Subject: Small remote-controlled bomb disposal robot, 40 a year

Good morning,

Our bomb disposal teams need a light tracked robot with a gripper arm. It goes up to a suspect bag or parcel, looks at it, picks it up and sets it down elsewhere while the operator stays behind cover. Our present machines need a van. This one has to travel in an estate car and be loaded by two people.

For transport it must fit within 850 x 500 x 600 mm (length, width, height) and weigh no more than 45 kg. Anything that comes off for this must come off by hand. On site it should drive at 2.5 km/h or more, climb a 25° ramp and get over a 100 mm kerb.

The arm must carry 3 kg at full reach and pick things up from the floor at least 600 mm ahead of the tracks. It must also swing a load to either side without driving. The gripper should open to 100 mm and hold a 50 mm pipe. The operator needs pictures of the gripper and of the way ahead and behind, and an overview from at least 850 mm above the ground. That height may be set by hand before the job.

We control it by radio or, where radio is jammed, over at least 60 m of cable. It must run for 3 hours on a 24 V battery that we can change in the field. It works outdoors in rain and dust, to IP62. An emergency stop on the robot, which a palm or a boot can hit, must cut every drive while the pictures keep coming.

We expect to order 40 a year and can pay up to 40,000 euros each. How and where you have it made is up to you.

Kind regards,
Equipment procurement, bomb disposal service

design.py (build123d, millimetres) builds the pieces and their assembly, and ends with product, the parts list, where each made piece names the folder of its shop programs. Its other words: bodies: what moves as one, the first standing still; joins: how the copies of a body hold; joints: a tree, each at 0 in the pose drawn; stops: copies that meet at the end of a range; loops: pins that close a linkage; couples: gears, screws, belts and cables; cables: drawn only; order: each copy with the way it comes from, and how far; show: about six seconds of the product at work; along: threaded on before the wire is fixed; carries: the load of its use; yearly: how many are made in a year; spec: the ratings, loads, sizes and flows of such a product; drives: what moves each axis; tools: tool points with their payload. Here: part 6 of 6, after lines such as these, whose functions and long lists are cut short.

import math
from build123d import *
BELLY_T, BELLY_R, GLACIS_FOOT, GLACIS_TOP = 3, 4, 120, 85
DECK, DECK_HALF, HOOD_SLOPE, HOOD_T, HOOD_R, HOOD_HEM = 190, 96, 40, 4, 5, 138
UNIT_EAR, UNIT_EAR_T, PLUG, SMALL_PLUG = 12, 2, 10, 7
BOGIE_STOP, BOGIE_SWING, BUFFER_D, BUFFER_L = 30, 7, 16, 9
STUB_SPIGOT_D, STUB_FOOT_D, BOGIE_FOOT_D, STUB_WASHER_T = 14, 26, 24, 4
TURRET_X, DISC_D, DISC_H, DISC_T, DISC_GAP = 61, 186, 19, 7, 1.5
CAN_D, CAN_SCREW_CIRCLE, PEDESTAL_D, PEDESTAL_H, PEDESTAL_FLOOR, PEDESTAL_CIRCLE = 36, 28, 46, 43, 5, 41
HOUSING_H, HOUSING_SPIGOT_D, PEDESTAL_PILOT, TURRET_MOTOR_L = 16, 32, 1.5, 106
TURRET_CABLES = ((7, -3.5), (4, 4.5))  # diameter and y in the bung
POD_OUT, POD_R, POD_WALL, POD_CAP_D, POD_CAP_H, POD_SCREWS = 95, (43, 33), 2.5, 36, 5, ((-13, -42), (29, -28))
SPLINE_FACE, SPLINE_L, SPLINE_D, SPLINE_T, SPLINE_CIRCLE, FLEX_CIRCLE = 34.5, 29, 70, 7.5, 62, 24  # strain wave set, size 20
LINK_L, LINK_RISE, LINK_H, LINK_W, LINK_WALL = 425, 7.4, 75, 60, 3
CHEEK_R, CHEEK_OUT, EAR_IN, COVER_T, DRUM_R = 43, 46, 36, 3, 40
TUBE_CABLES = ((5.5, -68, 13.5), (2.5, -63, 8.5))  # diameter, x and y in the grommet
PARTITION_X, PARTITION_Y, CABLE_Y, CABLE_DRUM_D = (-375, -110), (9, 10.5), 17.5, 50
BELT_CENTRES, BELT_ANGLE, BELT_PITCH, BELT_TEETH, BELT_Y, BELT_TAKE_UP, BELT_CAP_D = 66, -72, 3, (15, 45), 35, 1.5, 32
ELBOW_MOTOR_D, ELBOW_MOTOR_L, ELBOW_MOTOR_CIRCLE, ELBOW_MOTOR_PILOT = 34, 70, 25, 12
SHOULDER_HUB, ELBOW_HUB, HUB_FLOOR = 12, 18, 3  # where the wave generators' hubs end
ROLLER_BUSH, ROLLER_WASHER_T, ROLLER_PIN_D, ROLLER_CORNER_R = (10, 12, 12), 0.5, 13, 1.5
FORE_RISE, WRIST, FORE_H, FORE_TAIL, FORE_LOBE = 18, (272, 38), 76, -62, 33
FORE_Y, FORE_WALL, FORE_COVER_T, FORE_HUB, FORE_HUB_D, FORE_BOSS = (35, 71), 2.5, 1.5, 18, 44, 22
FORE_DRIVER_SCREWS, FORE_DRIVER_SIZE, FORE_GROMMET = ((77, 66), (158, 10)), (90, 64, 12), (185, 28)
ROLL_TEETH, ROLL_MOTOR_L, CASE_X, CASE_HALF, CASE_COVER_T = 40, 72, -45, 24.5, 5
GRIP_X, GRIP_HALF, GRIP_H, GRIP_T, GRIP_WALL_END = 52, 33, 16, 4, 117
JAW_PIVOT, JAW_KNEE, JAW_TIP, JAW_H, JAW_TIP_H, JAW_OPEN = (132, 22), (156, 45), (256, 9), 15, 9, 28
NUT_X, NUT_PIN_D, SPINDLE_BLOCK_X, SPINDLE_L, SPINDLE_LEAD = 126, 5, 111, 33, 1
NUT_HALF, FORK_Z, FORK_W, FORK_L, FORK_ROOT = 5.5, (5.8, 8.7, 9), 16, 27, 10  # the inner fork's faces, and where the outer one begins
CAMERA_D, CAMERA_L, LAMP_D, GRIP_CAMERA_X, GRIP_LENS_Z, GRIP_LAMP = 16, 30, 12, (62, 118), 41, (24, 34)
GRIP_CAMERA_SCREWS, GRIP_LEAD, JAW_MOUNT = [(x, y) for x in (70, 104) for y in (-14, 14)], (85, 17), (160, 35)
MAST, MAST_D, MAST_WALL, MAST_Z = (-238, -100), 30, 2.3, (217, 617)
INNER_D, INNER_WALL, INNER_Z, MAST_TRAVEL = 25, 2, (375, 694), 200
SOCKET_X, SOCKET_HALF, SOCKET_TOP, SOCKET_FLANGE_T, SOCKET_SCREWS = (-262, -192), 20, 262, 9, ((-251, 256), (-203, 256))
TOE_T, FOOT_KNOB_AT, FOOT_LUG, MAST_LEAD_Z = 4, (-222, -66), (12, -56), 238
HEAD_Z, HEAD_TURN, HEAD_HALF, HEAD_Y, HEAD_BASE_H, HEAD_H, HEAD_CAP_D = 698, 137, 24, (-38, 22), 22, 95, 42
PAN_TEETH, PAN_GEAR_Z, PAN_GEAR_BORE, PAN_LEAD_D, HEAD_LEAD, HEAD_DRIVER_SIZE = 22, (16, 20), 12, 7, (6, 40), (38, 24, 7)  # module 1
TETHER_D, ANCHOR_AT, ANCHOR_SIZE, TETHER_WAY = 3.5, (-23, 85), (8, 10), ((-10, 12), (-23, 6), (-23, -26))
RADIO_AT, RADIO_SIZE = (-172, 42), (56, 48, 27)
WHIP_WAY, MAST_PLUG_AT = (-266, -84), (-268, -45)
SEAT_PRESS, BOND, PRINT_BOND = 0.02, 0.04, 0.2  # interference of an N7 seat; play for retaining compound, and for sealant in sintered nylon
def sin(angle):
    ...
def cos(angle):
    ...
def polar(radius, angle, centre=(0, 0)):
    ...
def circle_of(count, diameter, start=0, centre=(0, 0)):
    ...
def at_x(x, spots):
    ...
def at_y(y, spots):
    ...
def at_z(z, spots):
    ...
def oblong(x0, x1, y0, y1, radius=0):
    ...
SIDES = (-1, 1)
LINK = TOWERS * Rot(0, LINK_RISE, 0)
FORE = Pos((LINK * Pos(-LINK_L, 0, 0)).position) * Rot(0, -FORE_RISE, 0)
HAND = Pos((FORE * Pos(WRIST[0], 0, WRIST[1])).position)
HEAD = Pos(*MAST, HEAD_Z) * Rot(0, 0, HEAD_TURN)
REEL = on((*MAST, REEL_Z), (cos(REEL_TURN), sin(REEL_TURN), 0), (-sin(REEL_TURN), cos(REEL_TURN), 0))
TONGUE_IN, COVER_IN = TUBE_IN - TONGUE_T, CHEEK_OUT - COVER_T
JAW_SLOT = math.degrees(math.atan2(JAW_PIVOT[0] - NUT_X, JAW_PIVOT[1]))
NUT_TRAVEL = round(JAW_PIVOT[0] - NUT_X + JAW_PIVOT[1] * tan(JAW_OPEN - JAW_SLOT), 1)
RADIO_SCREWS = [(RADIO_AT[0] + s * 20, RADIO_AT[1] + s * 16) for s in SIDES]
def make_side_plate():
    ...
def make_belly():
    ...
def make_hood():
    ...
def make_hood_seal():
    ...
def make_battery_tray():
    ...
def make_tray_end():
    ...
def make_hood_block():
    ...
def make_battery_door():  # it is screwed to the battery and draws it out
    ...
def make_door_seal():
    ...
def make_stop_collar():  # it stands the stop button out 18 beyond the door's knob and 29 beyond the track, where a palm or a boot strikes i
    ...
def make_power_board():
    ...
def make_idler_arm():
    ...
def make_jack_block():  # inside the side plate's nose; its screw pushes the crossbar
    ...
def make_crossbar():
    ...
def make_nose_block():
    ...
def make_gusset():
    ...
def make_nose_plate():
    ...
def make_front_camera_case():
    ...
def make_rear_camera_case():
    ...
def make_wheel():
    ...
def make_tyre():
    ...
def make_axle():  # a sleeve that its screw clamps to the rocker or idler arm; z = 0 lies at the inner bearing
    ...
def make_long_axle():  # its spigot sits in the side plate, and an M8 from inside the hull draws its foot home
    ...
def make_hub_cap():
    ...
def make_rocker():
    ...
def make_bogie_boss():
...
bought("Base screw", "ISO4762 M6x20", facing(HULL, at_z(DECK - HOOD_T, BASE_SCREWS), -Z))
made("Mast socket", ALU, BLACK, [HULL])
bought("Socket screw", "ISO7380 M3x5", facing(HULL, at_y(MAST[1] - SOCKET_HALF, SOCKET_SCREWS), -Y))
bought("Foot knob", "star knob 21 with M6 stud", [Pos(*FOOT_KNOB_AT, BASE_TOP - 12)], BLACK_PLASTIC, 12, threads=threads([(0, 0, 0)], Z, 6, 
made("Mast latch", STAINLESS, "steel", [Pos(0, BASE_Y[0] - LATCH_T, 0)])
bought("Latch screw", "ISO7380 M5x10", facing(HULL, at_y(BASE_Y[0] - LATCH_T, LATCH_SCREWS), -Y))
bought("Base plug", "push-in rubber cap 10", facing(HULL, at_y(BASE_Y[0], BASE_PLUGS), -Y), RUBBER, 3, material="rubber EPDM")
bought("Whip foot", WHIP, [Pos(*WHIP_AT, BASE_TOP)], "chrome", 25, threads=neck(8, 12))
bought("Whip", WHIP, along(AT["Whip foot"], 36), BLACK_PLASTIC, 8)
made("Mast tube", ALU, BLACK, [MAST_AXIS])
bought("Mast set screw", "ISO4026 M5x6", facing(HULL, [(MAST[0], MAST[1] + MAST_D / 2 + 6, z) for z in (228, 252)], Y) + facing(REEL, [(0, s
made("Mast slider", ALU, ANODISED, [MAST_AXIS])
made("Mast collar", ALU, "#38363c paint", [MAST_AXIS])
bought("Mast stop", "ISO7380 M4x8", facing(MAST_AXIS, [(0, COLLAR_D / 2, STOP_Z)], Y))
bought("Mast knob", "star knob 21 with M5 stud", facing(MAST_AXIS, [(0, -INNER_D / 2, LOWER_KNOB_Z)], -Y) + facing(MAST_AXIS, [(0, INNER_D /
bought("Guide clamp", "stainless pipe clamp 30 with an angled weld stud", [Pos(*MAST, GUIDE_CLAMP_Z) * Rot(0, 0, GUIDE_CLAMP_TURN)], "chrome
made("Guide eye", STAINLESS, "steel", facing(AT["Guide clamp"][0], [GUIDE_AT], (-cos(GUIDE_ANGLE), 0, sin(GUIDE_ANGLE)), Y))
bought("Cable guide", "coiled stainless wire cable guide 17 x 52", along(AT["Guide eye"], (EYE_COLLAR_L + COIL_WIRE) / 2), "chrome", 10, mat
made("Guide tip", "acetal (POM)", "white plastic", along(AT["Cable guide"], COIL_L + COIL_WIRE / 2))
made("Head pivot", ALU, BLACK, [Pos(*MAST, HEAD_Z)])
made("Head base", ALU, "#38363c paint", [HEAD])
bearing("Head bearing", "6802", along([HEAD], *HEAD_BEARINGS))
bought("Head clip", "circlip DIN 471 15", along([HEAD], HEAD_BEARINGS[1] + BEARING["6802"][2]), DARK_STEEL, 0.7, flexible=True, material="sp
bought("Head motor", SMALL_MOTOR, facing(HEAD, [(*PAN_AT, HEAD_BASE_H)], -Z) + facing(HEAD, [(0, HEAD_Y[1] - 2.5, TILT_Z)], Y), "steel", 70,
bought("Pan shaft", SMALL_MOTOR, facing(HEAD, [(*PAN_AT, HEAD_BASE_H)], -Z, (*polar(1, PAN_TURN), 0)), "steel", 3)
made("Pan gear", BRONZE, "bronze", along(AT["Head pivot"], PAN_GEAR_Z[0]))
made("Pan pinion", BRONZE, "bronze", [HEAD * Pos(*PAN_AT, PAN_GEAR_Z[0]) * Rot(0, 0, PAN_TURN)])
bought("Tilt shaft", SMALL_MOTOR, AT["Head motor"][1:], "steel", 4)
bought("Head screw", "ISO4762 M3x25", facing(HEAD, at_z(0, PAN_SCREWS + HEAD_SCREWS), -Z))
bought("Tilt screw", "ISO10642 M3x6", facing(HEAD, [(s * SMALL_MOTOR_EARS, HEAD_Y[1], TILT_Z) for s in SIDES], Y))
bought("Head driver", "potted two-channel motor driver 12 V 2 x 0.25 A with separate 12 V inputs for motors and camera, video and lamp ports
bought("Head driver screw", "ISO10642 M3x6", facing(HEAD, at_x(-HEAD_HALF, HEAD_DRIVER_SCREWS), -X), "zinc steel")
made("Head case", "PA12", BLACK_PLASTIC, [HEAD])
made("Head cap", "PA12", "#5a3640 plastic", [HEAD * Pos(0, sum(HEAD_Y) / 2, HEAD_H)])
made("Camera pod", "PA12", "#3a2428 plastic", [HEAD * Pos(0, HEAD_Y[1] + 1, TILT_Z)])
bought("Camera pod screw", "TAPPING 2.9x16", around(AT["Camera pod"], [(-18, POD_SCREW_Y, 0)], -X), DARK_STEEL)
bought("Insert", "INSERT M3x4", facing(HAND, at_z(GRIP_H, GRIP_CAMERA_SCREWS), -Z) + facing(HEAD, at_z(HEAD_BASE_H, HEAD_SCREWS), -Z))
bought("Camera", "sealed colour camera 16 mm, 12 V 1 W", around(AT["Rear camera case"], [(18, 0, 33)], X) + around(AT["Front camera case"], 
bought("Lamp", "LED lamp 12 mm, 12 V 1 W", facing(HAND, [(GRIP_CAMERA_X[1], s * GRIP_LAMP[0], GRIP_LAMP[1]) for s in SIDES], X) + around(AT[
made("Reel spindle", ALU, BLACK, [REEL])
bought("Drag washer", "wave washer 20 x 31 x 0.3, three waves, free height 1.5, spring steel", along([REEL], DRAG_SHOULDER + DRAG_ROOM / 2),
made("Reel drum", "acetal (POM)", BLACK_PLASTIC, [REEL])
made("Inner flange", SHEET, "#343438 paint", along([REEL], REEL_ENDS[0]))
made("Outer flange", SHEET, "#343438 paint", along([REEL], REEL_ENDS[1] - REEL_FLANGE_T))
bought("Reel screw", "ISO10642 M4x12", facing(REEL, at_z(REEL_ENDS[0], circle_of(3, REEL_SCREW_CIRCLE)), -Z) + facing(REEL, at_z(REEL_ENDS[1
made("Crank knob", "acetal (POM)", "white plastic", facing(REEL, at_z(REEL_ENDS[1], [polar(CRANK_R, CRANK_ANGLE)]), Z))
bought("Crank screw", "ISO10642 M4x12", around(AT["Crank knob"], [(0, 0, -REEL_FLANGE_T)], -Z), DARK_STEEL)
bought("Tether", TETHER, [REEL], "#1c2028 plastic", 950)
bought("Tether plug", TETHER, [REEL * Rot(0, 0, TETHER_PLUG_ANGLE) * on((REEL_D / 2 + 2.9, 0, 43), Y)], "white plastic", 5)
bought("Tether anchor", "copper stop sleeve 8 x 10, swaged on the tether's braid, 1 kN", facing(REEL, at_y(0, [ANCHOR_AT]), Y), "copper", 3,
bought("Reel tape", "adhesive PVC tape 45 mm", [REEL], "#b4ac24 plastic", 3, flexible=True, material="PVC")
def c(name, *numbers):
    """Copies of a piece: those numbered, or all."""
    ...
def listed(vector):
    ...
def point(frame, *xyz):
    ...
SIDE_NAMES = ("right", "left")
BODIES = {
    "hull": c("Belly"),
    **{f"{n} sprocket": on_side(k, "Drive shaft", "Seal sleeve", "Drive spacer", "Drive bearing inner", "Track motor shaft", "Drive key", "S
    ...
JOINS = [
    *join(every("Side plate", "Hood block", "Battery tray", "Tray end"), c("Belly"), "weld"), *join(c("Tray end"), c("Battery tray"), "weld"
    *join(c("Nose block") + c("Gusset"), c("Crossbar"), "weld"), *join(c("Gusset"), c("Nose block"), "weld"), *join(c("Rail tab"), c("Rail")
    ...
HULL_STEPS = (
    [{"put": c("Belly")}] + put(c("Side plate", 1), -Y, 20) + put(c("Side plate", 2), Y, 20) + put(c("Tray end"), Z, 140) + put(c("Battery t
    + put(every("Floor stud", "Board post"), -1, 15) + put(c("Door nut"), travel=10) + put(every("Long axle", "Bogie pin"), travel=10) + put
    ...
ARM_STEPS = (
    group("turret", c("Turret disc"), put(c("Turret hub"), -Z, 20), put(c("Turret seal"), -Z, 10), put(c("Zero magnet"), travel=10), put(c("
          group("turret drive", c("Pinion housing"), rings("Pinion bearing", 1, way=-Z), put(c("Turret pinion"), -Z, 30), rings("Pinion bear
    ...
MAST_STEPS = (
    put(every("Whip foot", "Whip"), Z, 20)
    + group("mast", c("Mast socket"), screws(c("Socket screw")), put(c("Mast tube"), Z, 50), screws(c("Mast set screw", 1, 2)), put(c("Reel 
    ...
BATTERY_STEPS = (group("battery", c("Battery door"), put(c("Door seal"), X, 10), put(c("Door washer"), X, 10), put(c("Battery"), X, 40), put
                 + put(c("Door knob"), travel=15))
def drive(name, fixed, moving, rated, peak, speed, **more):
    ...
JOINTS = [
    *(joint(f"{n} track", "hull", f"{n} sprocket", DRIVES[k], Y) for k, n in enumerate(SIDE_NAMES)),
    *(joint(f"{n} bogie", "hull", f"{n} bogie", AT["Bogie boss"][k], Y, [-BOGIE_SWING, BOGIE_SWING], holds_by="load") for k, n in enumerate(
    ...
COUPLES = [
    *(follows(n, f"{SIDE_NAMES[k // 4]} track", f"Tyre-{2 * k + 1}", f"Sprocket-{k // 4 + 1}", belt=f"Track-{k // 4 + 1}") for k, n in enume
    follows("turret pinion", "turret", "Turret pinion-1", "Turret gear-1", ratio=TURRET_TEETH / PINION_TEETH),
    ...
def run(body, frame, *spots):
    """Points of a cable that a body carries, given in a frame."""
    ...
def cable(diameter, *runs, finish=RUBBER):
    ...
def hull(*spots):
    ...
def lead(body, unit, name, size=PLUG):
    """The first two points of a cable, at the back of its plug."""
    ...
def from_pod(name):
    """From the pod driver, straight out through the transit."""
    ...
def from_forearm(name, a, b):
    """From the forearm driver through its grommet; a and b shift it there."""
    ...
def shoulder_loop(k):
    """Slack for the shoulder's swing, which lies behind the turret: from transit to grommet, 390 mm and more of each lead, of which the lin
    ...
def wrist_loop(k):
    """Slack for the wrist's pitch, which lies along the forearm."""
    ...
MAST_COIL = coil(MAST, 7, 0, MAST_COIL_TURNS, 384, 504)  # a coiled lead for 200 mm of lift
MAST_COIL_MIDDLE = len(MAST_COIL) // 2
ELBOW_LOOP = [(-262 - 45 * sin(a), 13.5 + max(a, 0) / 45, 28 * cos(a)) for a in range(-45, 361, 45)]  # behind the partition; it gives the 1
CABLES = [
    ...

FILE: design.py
    cable(5.5, from_pod("forearm"), shoulder_loop(2), run("lower link", LINK, *((*TUBE_CABLES[0][1:], z) for z in (-44, -40, -33, -29)), (-86, 14, -12), (-150, 14.5, -2), (-190, 14.5, 0), (-210, 14.5, 4), *ELBOW_LOOP, (-312, 18, 28), (-385, CABLE_Y, 28)),
          run("forearm", LINK * Pos(-LINK_L, 0, 0), *at_y(CABLE_Y, [polar(27.8, 90), polar(27.8, 110), polar(27.8, 130), (-22.4, 11.5), (-18.7, 2.4), (-10, -1.3)]), (-2, 22, -1), (0, 32, 0), (0, 48, 0), (0, 57, 0), (0, 60, 0)),
          run("forearm", FORE, (6, 66, 3.5), (18, 66, 11), (34, 57, 32), (48, 46, 43)), lead("forearm", "Forearm driver", "arm")[::-1]),
    cable(2.5, lead("forearm", "Forearm driver", "encoder"), run("forearm", FORE, (156, 68, 51), (200, 62, 42), (236, 62, 39), (WRIST[0] - 19.5, 63, 38))),
    # Wrist and gripper
    cable(3, from_forearm("pitch", 0, -1.9), wrist_loop(2), run("wrist", HAND, (-100, -5, -26), (-78, -6, -39), (-58, -6, -40))),
    cable(3, from_forearm("roll", -1.7, 1), wrist_loop(1), run("wrist", HAND, (-98, -10, -18), (-72, -20, -28), (-40, -24, -28), (10, -24, -25), (32, -27, -18), (36, -30, -15))),
    cable(3, from_forearm("gripper", 1.7, 1), wrist_loop(0), run("wrist", HAND, (-100, 2, -4), (-76, 0, 0), (-57, 0, 0))),
    cable(3, run("gripper", HAND, (-31, -2, 0), (40, -2, 0), (GRIP_X + 10, -2, 0))),
    cable(2.5, run("gripper", HAND, (-31, 2, 0), (48, 1.5, 0), (56, 4, 0), (60, 9.5, 0.5), (66, 14, 1), (79, 17, 3), (*GRIP_LEAD, 13), (*GRIP_LEAD, 29), (87, 9, 35), (89, 2, 39), (95, 0, GRIP_LENS_Z))),
    *(cable(1.5, run("gripper", HAND, (95, s * 2, 39), (90, s * 7, 35), (89, s * 18, 34), (93, s * GRIP_LAMP[0], GRIP_LAMP[1]), (98, s * GRIP_LAMP[0], GRIP_LAMP[1]))) for s in SIDES),
    # Mast, head and reel
    cable(4, hull((MAST_PLUG_AT[0] + 2, MAST_PLUG_AT[1], DECK + 30), (-268, -51, 238), (-277, -74, 244), (-274, -94, 240), (-261, -98, MAST_LEAD_Z), (-249, -98, MAST_LEAD_Z), (-237, -97, 246), (-233, -98, 262), (-233, -98, 366), *MAST_COIL[:MAST_COIL_MIDDLE]),
          run("mast top", HULL, *MAST_COIL[MAST_COIL_MIDDLE:]), run("mast top", MAST_AXIS, (0, 0, 530), (0, 0, 560), (0, 0, 660)), run("head", HEAD, (0, 0, 8), (0, 0, 22), (-5, -1, 35), (-15, -3.5, 45)), lead("head", "Head driver", "mast", SMALL_PLUG)[::-1]),
    cable(3, hull((MAST_PLUG_AT[0] - 2, MAST_PLUG_AT[1], DECK + 30), (-273, -50, 238), (-281, -75, 244), (-277, -97, 240), (-261, -102, MAST_LEAD_Z), (-250, -102, MAST_LEAD_Z), (-241, -102, 246), (*MAST, 262), (*MAST, 325)),
          run("hull", REEL, (0, -5, 8), (0, 0, 24), (0, 0, 66))),
    cable(2.5, run("reel", REEL, (2.8, 2.8, 84), (6, 8, 84), (3, 13, 84.5), (-4, 13.5, 85), *at_z(ANCHOR_AT[1], [TETHER_WAY[0], (-20, 7.4), (ANCHOR_AT[0], ANCHOR_SIZE[1] / 2)]))),  # the tether's cores lie slack
    cable(TETHER_D, run("reel", REEL, *((ANCHOR_AT[0], y, ANCHOR_AT[1]) for y in (ANCHOR_SIZE[1] / 2, 0, -20)))),
    cable(2.5, lead("head", "Head driver", "tilt", SMALL_PLUG), run("head", HEAD, (-16, -10, 47), (-9, -6, 48), (-5, -4, 56), (-4, -4, 64.2))),
    # The case is plugged in while it lies beside the base: the pan lead has a service loop of 130 mm, the mast's coiled lead draws up through the pivot, and both sockets face the case's open bay.
    cable(2.5, lead("head", "Head driver", "pan", SMALL_PLUG), run("head", HEAD, (-17.5, 7, 45), (-10, 12, 36.5), (2, 16, 34), (13, 16, 40), (15.5, 15.5, 51), (8, 15, 59.5), (-3, 14, 59), (-8.5, 12.5, 51), (-3, 11, 44), (6, 6, 46), (9, -3, 49), (7.3, -11.9, 50))),
    cable(3, lead("head", "Head driver", "camera", SMALL_PLUG), run("head", HEAD, (-18, -20, 42), (-17, -8, 31), (-9, 4.5, 28), (3, 7, 29), (12, 6.5, 37), *at_x(HEAD_HALF - 5, [HEAD_LEAD]), *at_x(HEAD_HALF + 3, [HEAD_LEAD]), (38, 13, 32), (42, 28, 10), (33, 40, -11), (16, 52, -23), (1, 61, -16)),
          run("camera", HEAD, (-7, 56, 0), (-10, 41, 10), (-11, 33, 20), (-11, 33, 26), (-11, 33, 45), (-10, 33, 56))),  # the loop hangs outside the mast's knobs at every pan angle
    cable(1.5, run("camera", HEAD, (-10, 33, 54), (-11, 33, 44), (-7, 33, 38), (0, 33, 38))),
]


if __name__ == "__main__":
    assembly = Compound(children=[
        *placed("Belly", make_belly()),  # Belly
        *placed("Side plate", make_side_plate()),  # Side plate
        *placed("Hood", make_hood()),  # Hood
        *placed("Hood seal", make_hood_seal()),  # Hood seal
        *placed("Hood screw"),  # Hood screw
        *placed("Hood washer"),  # Hood washer
        *placed("Hood block", make_hood_block()),  # Hood block
        *placed("Battery tray", make_battery_tray()),  # Battery tray
        *placed("Tray end", make_tray_end()),  # Tray end
        *placed("Door nut"),  # Door nut
        *placed("Floor stud"),  # Floor stud
        *placed("Floor nut"),  # Floor nut
        *placed("Board post"),  # Board post
        *placed("Power board", make_power_board()),  # Power board
        *placed("Head relay", make_head_relay()),  # Head relay
        *placed("Board screw"),  # Board screw
        *placed("Battery", make_battery()),  # Battery
        *placed("Battery socket", make_battery_socket()),  # Battery socket
        *placed("Battery socket screw"),  # Battery socket screw
        *placed("Battery door", make_battery_door()),  # Battery door
        *placed("Door seal", make_door_seal()),  # Door seal
        *placed("Door washer"),  # Door washer
        *placed("Door handle", make_door_handle()),  # Door handle
        *placed("Door screw"),  # Door screw
        *placed("Door knob", make_star_knob(25, 12, 28, 5, 13)),  # Door knob
        *placed("Computer", make_eared_unit("Computer")),  # Computer
        *placed("Track driver", make_eared_unit("Track driver")),  # Track driver
        *placed("Contactor", make_eared_unit("Contactor")),  # Contactor
        *placed("Fuse box", make_fuse_box()),  # Fuse box
        *placed("Fuse box screw"),  # Fuse box screw
        *placed("Stop collar", make_stop_collar()),  # Stop collar
        *placed("Stop collar screw"),  # Stop collar screw
        *placed("Stop grommet", make_grommet(3.5, 10, BELLY_T)),  # Stop grommet
        *placed("Stop button", make_stop_button()),  # Stop button
        *placed("Key switch", make_panel_part(22, 28, (30, 0), (30, 8), (20, 10), (20, 20))),  # Key switch
        *placed("Panel nut", make_panel_nut(22)),  # Panel nut
        *placed("Radio", make_block(RADIO_SIZE, 2, [(x - RADIO_AT[0], y - RADIO_AT[1]) for x, y in RADIO_SCREWS])),  # Radio
        *placed("Radio screw"),  # Radio screw
        *placed("Antenna", make_panel_part(12, 10, (20, 0), (20, 38), (11, 38), (9, 70), (5, 95), (4, 120))),  # Antenna
        *placed("Tool plug", make_panel_part(12, 8, (20, 0), (20, 5), (15, 5), (15, 14), (21, 14), (21, 34), (14, 38), (11, 55))),  # Tool plug
        *placed("Deck plug", make_panel_part(12, 8, (17, 0), (17, 4), (13, 4), (13, 10), (15, 10), (15, 20), (9, 30))),  # Deck plug
        *placed("Nose plug", make_panel_part(12, 8, (17, 0), (17, 3), (14, 3), (14, 5), (18, 5), (18, 14), (8, 19))),  # Nose plug
        *placed("Zero sensor", make_zero_sensor()),  # Zero sensor
        *placed("Deck nut", make_panel_nut(12)),  # Deck nut
        *placed("Whip grommet", make_grommet(2.5, 8, HOOD_T)),  # Whip grommet
        *placed("Rear camera case", make_rear_camera_case()),  # Rear camera case
        *placed("Rear camera screw"),  # Rear camera screw
        *placed("Front camera case", make_front_camera_case()),  # Front camera case
        *placed("Camera case screw"),  # Camera case screw
        *placed("Nose plate", make_nose_plate()),  # Nose plate
        *placed("Nose screw"),  # Nose screw
        *placed("Nose nut"),  # Nose nut
        *placed("Nose grommet", make_grommet(4, 10, BELLY_T)),  # Nose grommet
        *placed("Crossbar", make_crossbar()),  # Crossbar
        *placed("Nose block", make_nose_block()),  # Nose block
        *placed("Gusset", make_gusset()),  # Gusset
        *placed("Nose knob", make_star_knob(46, 15, 6, 6, 13)),  # Nose knob
        *placed("Idler arm", make_idler_arm()),  # Idler arm
        *placed("Arm washer"),  # Arm washer
        *placed("Arm bolt"),  # Arm bolt
        *placed("Jack block", make_jack_block()),  # Jack block
        *placed("Jack block screw"),  # Jack block screw
        *placed("Jack screw"),  # Jack screw
        *placed("Jack nut"),  # Jack nut
        *placed("Rocker", make_rocker()),  # Rocker
        *placed("Bogie boss", make_bogie_boss()),  # Bogie boss
        *placed("Bogie pin", make_bogie_pin()),  # Bogie pin
        *placed("End washer", make_end_washer()),  # End washer
        *placed("Bogie screw"),  # Bogie screw
        *placed("Bogie buffer", make_ring(8.2, BUFFER_D, BUFFER_L)),  # Bogie buffer
        *placed("Bogie stop"),  # Bogie stop
        *placed("Wheel", make_wheel()),  # Wheel
        *placed("Tyre", make_tyre()),  # Tyre
        *placed("Wheel bearing inner", make_bearing("6001", "inner")),  # Wheel bearing inner
        *placed("Wheel bearing outer", make_bearing("6001", "outer")),  # Wheel bearing outer
        *placed("Axle", make_axle()),  # Axle
        *placed("Long axle", make_long_axle()),  # Long axle
        *placed("Stub washer", make_ring(8.4, 21, STUB_WASHER_T)),  # Stub washer
        *placed("Stub screw"),  # Stub screw
        *placed("Hub cap", make_hub_cap()),  # Hub cap
        *placed("Axle screw"),  # Axle screw
        *placed("Long axle screw"),  # Long axle screw
        *placed("Idler screw"),  # Idler screw
        *placed("Track", make_track()),  # Track
        *placed("Track cords", make_track_cords()),  # Track cords
        *placed("Drive housing", make_drive_housing()),  # Drive housing
        *placed("Drive bearing inner", make_bearing("6002", "inner")),  # Drive bearing inner
        *placed("Drive bearing outer", make_bearing("6002", "outer")),  # Drive bearing outer
        *placed("Drive spacer", make_ring(15.1, 21, 1.5)),  # Drive spacer
        *placed("Drive shaft", make_drive_shaft()),  # Drive shaft
        *placed("Seal sleeve", make_seal_sleeve()),  # Seal sleeve
        *placed("Shaft seal", make_ring(20, 32, 5)),  # Shaft seal
        *placed("Track motor", make_track_motor()),  # Track motor
        *placed("Track motor shaft", make_motor_shaft(12, 20, key=4, collar=True)),  # Track motor shaft
        *placed("Track motor screw"),  # Track motor screw
        *placed("Drive screw"),  # Drive screw
        *placed("Drive key", make_key()),  # Drive key
        *placed("Sprocket hub", make_sprocket_hub()),  # Sprocket hub
        *placed("Sprocket", make_sprocket()),  # Sprocket
        *placed("Sprocket back", make_sprocket_back()),  # Sprocket back
        *placed("Sprocket screw"),  # Sprocket screw

        *placed("Hub screw"),  # Hub screw
        *placed("Sprocket cap", make_sprocket_cap()),  # Sprocket cap
        *placed("Cap ring"),  # Cap ring
        *placed("Rail", make_rail()),  # Rail
        *placed("Rail tab", make_rail_tab()),  # Rail tab
        *placed("Rail post", make_rail_post()),  # Rail post
        *placed("Rail washer"),  # Rail washer
        *placed("Rail screw"),  # Rail screw
        *placed("Rear plug", make_rear_plug()),  # Rear plug
        *placed("Front plug", make_front_plug()),  # Front plug
        *placed("Turret ring outer", make_turret_ring("outer")),  # Turret ring outer
        *placed("Turret ring inner", make_turret_ring("inner")),  # Turret ring inner
        *placed("Turret gear", make_turret_gear()),  # Turret gear
        *placed("Ring seat", make_ring_seat()),  # Ring seat
        *placed("Ring screw"),  # Ring screw
        *placed("Turret hub", make_turret_hub()),  # Turret hub
        *placed("Turret disc", make_turret_disc()),  # Turret disc
        *placed("Turret seal", make_ring(DISC_D - 9, DISC_D - 3, DISC_GAP)),  # Turret seal
        *placed("Turret bung", make_bung(24, 13, TURRET_CABLES)),  # Turret bung
        *placed("Disc screw"),  # Disc screw
        *placed("Zero magnet"),  # Zero magnet
        *placed("Pinion housing", make_pinion_housing()),  # Pinion housing
        *placed("Pinion bearing inner", make_bearing("6902", "inner")),  # Pinion bearing inner
        *placed("Pinion bearing outer", make_bearing("6902", "outer")),  # Pinion bearing outer
        *placed("Pedestal", make_pedestal()),  # Pedestal
        *placed("Pedestal screw"),  # Pedestal screw
        *placed("Turret motor", make_gearmotor(CAN_D, TURRET_MOTOR_L, 20, circle_of(4, CAN_SCREW_CIRCLE), 3, 8)),  # Turret motor
        *placed("Turret motor shaft", make_motor_shaft(8, 21, flat=1, collar=True)),  # Turret motor shaft
        *placed("Turret pinion", make_turret_pinion()),  # Turret pinion
        *placed("Pinion clip", make_circlip(15)),  # Pinion clip
        *placed("Turret pinion screw"),  # Turret pinion screw
        *placed("Housing plug", make_small_cap()),  # Housing plug
        *placed("Pinion", make_pinion()),  # Pinion
        *placed("Right tower", make_right_tower()),  # Right tower
        *placed("Left tower", make_left_tower()),  # Left tower
        *placed("Right tower screw"),  # Right tower screw
        *placed("Left tower screw"),  # Left tower screw
        *placed("Right tower dowel"),  # Right tower dowel
        *placed("Left tower dowel"),  # Left tower dowel
        *placed("Shoulder bearing inner", make_bearing("6812", "inner")),  # Shoulder bearing inner
        *placed("Shoulder bearing outer", make_bearing("6812", "outer")),  # Shoulder bearing outer
        *placed("Flexspline", make_flexspline()),  # Flexspline
        *placed("Circular spline", make_circular_spline()),  # Circular spline
        *placed("Wave generator", make_wave_generator(49.8, (SPLINE_L - SPLINE_T, SPLINE_L - 0.5), (SHOULDER_HUB, SPLINE_L - 0.5))),  # Wave generator
        *placed("Flexspline screw"),  # Flexspline screw
        *placed("Motor plate", make_motor_plate()),  # Motor plate
        *placed("Spline screw"),  # Spline screw
        *placed("Shoulder motor", make_shoulder_motor()),  # Shoulder motor
        *placed("Shoulder motor shaft", make_motor_shaft(8, 19, flat=0.7, thread=4)),  # Shoulder motor shaft
        *placed("Shoulder motor screw"),  # Shoulder motor screw
        *placed("Right pod", make_right_pod()),  # Right pod
        *placed("Left pod", make_left_pod()),  # Left pod
        *placed("Pod screw"),  # Pod screw
        *placed("Gland", make_gland()),  # Gland
        *placed("Pod driver", make_pod_driver()),  # Pod driver
        *placed("Pod driver screw"),  # Pod driver screw
        *placed("Cable transit", make_cable_transit()),  # Cable transit
        *placed("Pod grommet", make_grommet(3.5, 6, POD_WALL)),  # Pod grommet
        *placed("Right cheek", make_right_cheek()),  # Right cheek
        *placed("Left cheek", make_left_cheek()),  # Left cheek
        *placed("Belt cover", make_belt_cover()),  # Belt cover
        *placed("Belt cover screw"),  # Belt cover screw
        *placed("Cover dowel"),  # Cover dowel
        *placed("Belt cap", make_panel_part(BELT_CAP_D + 0.3, COVER_T, (BELT_CAP_D + 3, 0), (BELT_CAP_D + 3, 0.5))),  # Belt cap
        *placed("Drum guard", make_drum_guard()),  # Drum guard
        *placed("Handle", make_handle()),  # Handle
        *placed("Right handle screw"),  # Right handle screw
        *placed("Left handle screw"),  # Left handle screw
        *placed("Shoulder roller pin", make_shoulder_roller_pin()),  # Shoulder roller pin
        *placed("Elbow roller pin", make_elbow_roller_pin()),  # Elbow roller pin
        *placed("Chain roller", make_chain_roller()),  # Chain roller
        *placed("Roller bush", make_ring(*ROLLER_BUSH)),  # Roller bush
        *placed("Roller washer", make_ring(10.1, 16, ROLLER_WASHER_T)),  # Roller washer
        *placed("Roller clip", make_circlip(10)),  # Roller clip
        *placed("Right roller screw"),  # Right roller screw
        *placed("Left roller screw"),  # Left roller screw
        *placed("Elbow roller screw"),  # Elbow roller screw
        *placed("Elbow unit case", make_elbow_unit_case()),  # Elbow unit case
        *placed("Elbow unit output", make_elbow_unit_output()),  # Elbow unit output
        *placed("Elbow wave generator", make_wave_generator(44.8, (25, 32), (ELBOW_HUB, BELT_Y))),  # Elbow wave generator
        *placed("Unit screw"),  # Unit screw
        *placed("Input shaft", make_input_shaft()),  # Input shaft
        *placed("Generator screw"),  # Generator screw
        *placed("Input bearing inner", make_bearing("688", "inner")),  # Input bearing inner
        *placed("Input bearing outer", make_bearing("688", "outer")),  # Input bearing outer
        *placed("Input spacer", make_ring(8.1, 10.5, 3)),  # Input spacer
        *placed("Input clip", make_circlip(8)),  # Input clip
        *placed("Elbow motor", make_gearmotor(ELBOW_MOTOR_D, ELBOW_MOTOR_L, ELBOW_MOTOR_PILOT, circle_of(3, ELBOW_MOTOR_CIRCLE), 3, 6)),  # Elbow motor
        *placed("Elbow motor shaft", make_motor_shaft(6, 11, flat=0.7)),  # Elbow motor shaft
        *placed("Elbow motor screw"),  # Elbow motor screw
        *placed("Small pulley", make_pulley(BELT_TEETH[0], 6, flanged=True)),  # Small pulley
        *placed("Large pulley", make_pulley(BELT_TEETH[1], 8)),  # Large pulley
        *placed("Belt", make_belt()),  # Belt
        *placed("Chain wheel", make_chain_wheel()),  # Chain wheel
        *placed("Chain wheel screw"),  # Chain wheel screw
        *placed("Chain", make_chain()),  # Chain
        *placed("Link tube", make_link_tube()),  # Link tube
        *placed("Shoulder shim", make_shoulder_shim()),  # Shoulder shim
        *placed("Right elbow shim", make_elbow_shim(-1)),  # Right elbow shim
        *placed("Left elbow shim", make_elbow_shim(1)),  # Left elbow shim
        *placed("Tongue screw"),  # Tongue screw
        *placed("Tube grommet", make_tube_grommet()),  # Tube grommet
        *placed("Tube plug", make_window_plug()),  # Tube plug
        *placed("Chain guide", make_chain_guide()),  # Chain guide
        *placed("Guide screw"),  # Guide screw
        *placed("Right elbow cheek", make_right_elbow_cheek()),  # Right elbow cheek
        *placed("Lead grommet", make_grommet(4, 7, LINK_W / 2 - TONGUE_IN)),  # Lead grommet
        *placed("Left elbow cheek", make_left_elbow_cheek()),  # Left elbow cheek
        *placed("Elbow screw"),  # Elbow screw
        *placed("Elbow spacer", make_elbow_spacer()),  # Elbow spacer
        *placed("Spacer screw"),  # Spacer screw
        *placed("Left spacer screw"),  # Left spacer screw
        *placed("Elbow shaft", make_elbow_shaft()),  # Elbow shaft
        *placed("Cable drum", make_cable_drum()),  # Cable drum
        *placed("Elbow bung", make_bung(15, 9, [(5.5, 0)])),  # Elbow bung
        *placed("Locking ring", make_locking_ring()),  # Locking ring
        *placed("Thrust ring", make_thrust_ring()),  # Thrust ring
        *placed("Thrust screw"),  # Thrust screw
        *placed("Joint bearing inner", make_bearing("6805", "inner")),  # Joint bearing inner
        *placed("Joint bearing outer", make_bearing("6805", "outer")),  # Joint bearing outer
        *placed("Joint clip", make_circlip(25)),  # Joint clip
        *placed("Encoder head", make_encoder_head()),  # Encoder head
        *placed("Encoder ring", make_ring(25 + BOND, 33, 4)),  # Encoder ring
        *placed("Encoder screw"),  # Encoder screw
        *placed("Forearm", make_forearm()),  # Forearm
        *placed("Forearm grommet", make_grommet(7, 10, FORE_WALL)),  # Forearm grommet
        *placed("Forearm cover", make_forearm_cover()),  # Forearm cover
        *placed("Forearm screw"),  # Forearm screw
        *placed("Forearm driver", make_block(FORE_DRIVER_SIZE, 2, FORE_DRIVER_HOLES, unit="Forearm driver")),  # Forearm driver
        *placed("Forearm driver screw"),  # Forearm driver screw
        *placed("Pitch gear", make_pitch_gear()),  # Pitch gear
        *placed("Pitch gear screw"),  # Pitch gear screw
        *placed("Pitch shaft", make_pitch_shaft()),  # Pitch shaft
        *placed("Pitch shaft screw"),  # Pitch shaft screw
        *placed("Wrist body", make_wrist_body()),  # Wrist body
        *placed("Pitch gearbox", make_pitch_motor("box")),  # Pitch gearbox
        *placed("Pitch motor", make_pitch_motor("can")),  # Pitch motor
        *placed("Pitch filler", make_panel_nut(5)),  # Pitch filler
        *placed("Pitch motor shaft", make_motor_shaft(8, 17, flat=1)),  # Pitch motor shaft
        *placed("Pitch motor screw"),  # Pitch motor screw
        *placed("Gear case", make_gear_case()),  # Gear case
        *placed("Case cover", make_case_cover()),  # Case cover
        *placed("Case screw"),  # Case screw
        *placed("Case end screw"),  # Case end screw
        *placed("Case plug", make_small_cap()),  # Case plug
        *placed("Roll motor", make_gearmotor(CAN_D, ROLL_MOTOR_L, 20, circle_of(4, CAN_SCREW_CIRCLE), 3, 8, flange=oblong(-18.5, 23, -23, 23, 3))),  # Roll motor
        *placed("Roll motor shaft", make_motor_shaft(8, 21, flat=1)),  # Roll motor shaft
        *placed("Can screw"),  # Can screw
        *placed("Roll pinion", make_roll_pinion()),  # Roll pinion
        *placed("Pinion screw"),  # Pinion screw
        *placed("Roll shaft", make_roll_shaft()),  # Roll shaft
        *placed("Roll bearing inner", make_bearing("6804", "inner")),  # Roll bearing inner
        *placed("Roll bearing outer", make_bearing("6804", "outer")),  # Roll bearing outer
        *placed("Roll gear", make_roll_gear()),  # Roll gear
        *placed("Roll clip", make_circlip(20)),  # Roll clip
        *placed("Slip ring", make_slip_ring("case")),  # Slip ring
        *placed("Slip ring rotor", make_slip_ring("rotor")),  # Slip ring rotor
        *placed("Rotor sleeve", make_ring(7.8, 12.7, 6)),  # Rotor sleeve
        *placed("Gripper body", make_gripper_body()),  # Gripper body
        *placed("Gripper bush", make_ring(8, 12.5 - BOND, 6)),  # Gripper bush
        *placed("Gripper lid", make_gripper_lid()),  # Gripper lid
        *placed("Lid bush", make_ring(4.5, 6 - BOND, GRIP_T)),  # Lid bush
        *placed("Gripper screw"),  # Gripper screw
        *placed("Lid screw"),  # Lid screw
        *placed("Jaw motor", make_spindle_motor()),  # Jaw motor
        *placed("Jaw spindle", make_motor_shaft(6, SPINDLE_L)),  # Jaw spindle
        *placed("Jaw motor screw"),  # Jaw motor screw
        *placed("Jaw nut", make_jaw_nut()),  # Jaw nut
        *placed("Jaw", make_jaw()),  # Jaw
        *placed("Jaw tip", make_jaw_tip()),  # Jaw tip
        *placed("Jaw pad", make_jaw_pad()),  # Jaw pad
        *placed("Tip screw"),  # Tip screw
        *placed("Jaw screw"),  # Jaw screw
        *placed("Jaw pin", make_knurled_pin(6, 2 * GRIP_H, GRIP_T)),  # Jaw pin
        *placed("Gripper camera case", make_gripper_camera_case()),  # Gripper camera case
        *placed("Camera foot screw"),  # Camera foot screw
        *placed("Mast base", make_mast_base()),  # Mast base
        *placed("Base screw"),  # Base screw
        *placed("Mast socket", make_mast_socket()),  # Mast socket
        *placed("Socket screw"),  # Socket screw
        *placed("Foot knob", make_star_knob(21, 12, 8, 6, 12 + SOCKET_FLANGE_T)),  # Foot knob
        *placed("Mast latch", make_mast_latch()),  # Mast latch
        *placed("Latch screw"),  # Latch screw
        *placed("Base plug", make_panel_part(10.3, 5.5, (17, 0), (17, 5), (14, 7))),  # Base plug
        *placed("Whip foot", make_panel_part(8, 12, (13, 0), (13, 30), (9, 36))),  # Whip foot
        *placed("Whip", make_ring(1, 3.6, 210)),  # Whip
        *placed("Mast tube", make_mast_tube()),  # Mast tube
        *placed("Mast set screw"),  # Mast set screw
        *placed("Mast slider", make_mast_slider()),  # Mast slider
        *placed("Mast collar", make_mast_collar()),  # Mast collar
        *placed("Mast stop"),  # Mast stop
        *placed("Mast knob", make_star_knob(21, 14, 12, 5, 8)),  # Mast knob
        *placed("Guide clamp", make_guide_clamp()),  # Guide clamp
        *placed("Guide eye", make_guide_eye()),  # Guide eye
        *placed("Cable guide", make_guide_spring()),  # Cable guide
        *placed("Guide tip", make_guide_tip()),  # Guide tip
        *placed("Head pivot", make_head_pivot()),  # Head pivot
        *placed("Head base", make_head_base()),  # Head base
        *placed("Head bearing inner", make_bearing("6802", "inner")),  # Head bearing inner
        *placed("Head bearing outer", make_bearing("6802", "outer")),  # Head bearing outer
        *placed("Head clip", make_circlip(15)),  # Head clip
        *placed("Head motor", make_small_motor()),  # Head motor
        *placed("Pan shaft", make_small_shaft(HEAD_BASE_H - PAN_GEAR_Z[0])),  # Pan shaft
        *placed("Pan gear", make_pan_gear()),  # Pan gear
        *placed("Pan pinion", make_pan_pinion()),  # Pan pinion
        *placed("Tilt shaft", make_small_shaft(12)),  # Tilt shaft
        *placed("Head screw"),  # Head screw
        *placed("Tilt screw"),  # Tilt screw
        *placed("Head driver", make_block(HEAD_DRIVER_SIZE, 1, [(s * 14, 5) for s in SIDES], unit="Head driver", plug=SMALL_PLUG)),  # Head driver
        *placed("Head driver screw"),  # Head driver screw
        *placed("Head case", make_head_case()),  # Head case
        *placed("Head cap", make_head_cap()),  # Head cap
        *placed("Camera pod", make_camera_pod()),  # Camera pod
        *placed("Camera pod screw"),  # Camera pod screw
        *placed("Insert"),  # Insert
        *placed("Camera", make_camera()),  # Camera
        *placed("Lamp", make_lamp()),  # Lamp
        *placed("Reel spindle", make_reel_spindle()),  # Reel spindle
        *placed("Drag washer", make_wave_washer()),  # Drag washer
        *placed("Reel drum", make_reel_drum()),  # Reel drum
        *placed("Inner flange", make_inner_flange()),  # Inner flange
        *placed("Outer flange", make_outer_flange()),  # Outer flange
        *placed("Reel screw"),  # Reel screw
        *placed("Crank knob", make_crank_knob()),  # Crank knob
        *placed("Crank screw"),  # Crank screw
        *placed("Tether", make_tether()),  # Tether
        *placed("Tether plug", make_panel_part(5, 12, (7, 0), (7, 16))),  # Tether plug
        *placed("Tether anchor", make_tether_anchor()),  # Tether anchor
        *placed("Reel tape", make_reel_tape()),  # Reel tape
    ])

product = {
    "name": "Small tracked bomb disposal robot",
    "yearly": 40,

    "pieces": PIECES,
    "bodies": BODIES,
    "joins": JOINS,
    "joints": JOINTS,
    "couples": COUPLES,
    "loops": [{"type": "slot", "between": [f"{n} jaw", "jaw nut"], "at": point(HAND, NUT_X, 0, s * (FORK_Z[2] + GRIP_H - GRIP_T) / 2), "axis": [0, 0, 1], "along": listed((sin(JAW_SLOT), s * cos(JAW_SLOT), 0))} for s, n in zip(SIDES, SIDE_NAMES)],
    "stops": [{"joint": "mast", "at": end, "between": ["Mast slider-1", "Mast stop-1"]} for end in (0, MAST_TRAVEL)]
    + [{"joint": f"{n} bogie", "at": end, "between": [f"Rocker-{k + 1}", f"Bogie buffer-{k + 1}"]} for k, n in enumerate(SIDE_NAMES) for end in (-BOGIE_SWING, BOGIE_SWING)],
    "drives": [
        *(drive(f"{n} track", f"Track motor-{k + 1}", f"Track motor shaft-{k + 1}", 9, 20, 600, brake=True) for k, n in enumerate(SIDE_NAMES)),
        drive("turret", "Turret motor-1", "Turret motor shaft-1", 25, 35, 20, brake=True),
        drive("shoulder", "Shoulder motor-1", "Shoulder motor shaft-1", 64, 107, 15, brake=True),
        drive("elbow", "Elbow motor-1", "Elbow motor shaft-1", 28, 57, 20, brake=True),
        drive("wrist pitch", "Pitch gearbox-1", "Pitch motor shaft-1", 13, 20, 25, brake=True),
        drive("wrist roll", "Roll motor-1", "Roll motor shaft-1", 5, 7, 60, brake=True),
        drive("grip", "Jaw motor-1", "Jaw spindle-1", 1400, 1600, 1.5, brake=True),
        drive("pan", "Head motor-1", "Pan shaft-1", 0.5, 0.8, 45),
        drive("tilt", "Head motor-2", "Tilt shaft-1", 0.5, 0.8, 45),
    ],
    # At full reach it tips with about 4 kg on level ground, or with its 3 kg on a slope of over 6 degrees. The computer shortens the reach by its inclinometer, so that the load stays within three quarters of what tips it, and with the arm out it holds the tracks to 0.1 m/s and 0.3 m/s2.
    "tools": [{"on": "Gripper body-1", "at": point(HAND, JAW_TIP[0] - 25, 0, 0), "payload_kg": 3}],
    "carries": [{"on": c("Jaw"), "newtons": 30}],
    "cables": CABLES,
    "order": HULL_STEPS + ARM_STEPS + MAST_STEPS + BATTERY_STEPS,
    "show": [
        {"move": {"right track": 270, "left track": 270, "pan": -137}, "seconds": 1, "steady": True},
        {"move": {"shoulder": 75, "elbow": 70, "wrist pitch": 10, "tilt": 25}, "seconds": 1.2},
        {"move": {"shoulder": 135, "elbow": 75, "wrist pitch": 5, "turret": 25, "grip": NUT_TRAVEL}, "seconds": 1.3},
        {"move": {"grip": 3}, "seconds": 0.5},
        {"move": {"shoulder": 95, "elbow": 90, "turret": -20, "wrist pitch": 20, "wrist roll": 90}, "seconds": 1.3},
        {"move": {"right track": 0, "left track": 0, "pan": -160, "tilt": 5}, "seconds": 1, "steady": True},
    ],
    "spec": {
        "grams": 35000,
        "volts": 24,
        "ip": 62,  # of the hull and of the sealed units on arm and mast; the chains and the pitch gear run in the open
        "run_hours": 3,
        "work": [{"drive": "grip", "by": "motor", "out": "left jaw", "travel": JAW_OPEN, "newtons": 14000, "rated": 1400}],
    },
}
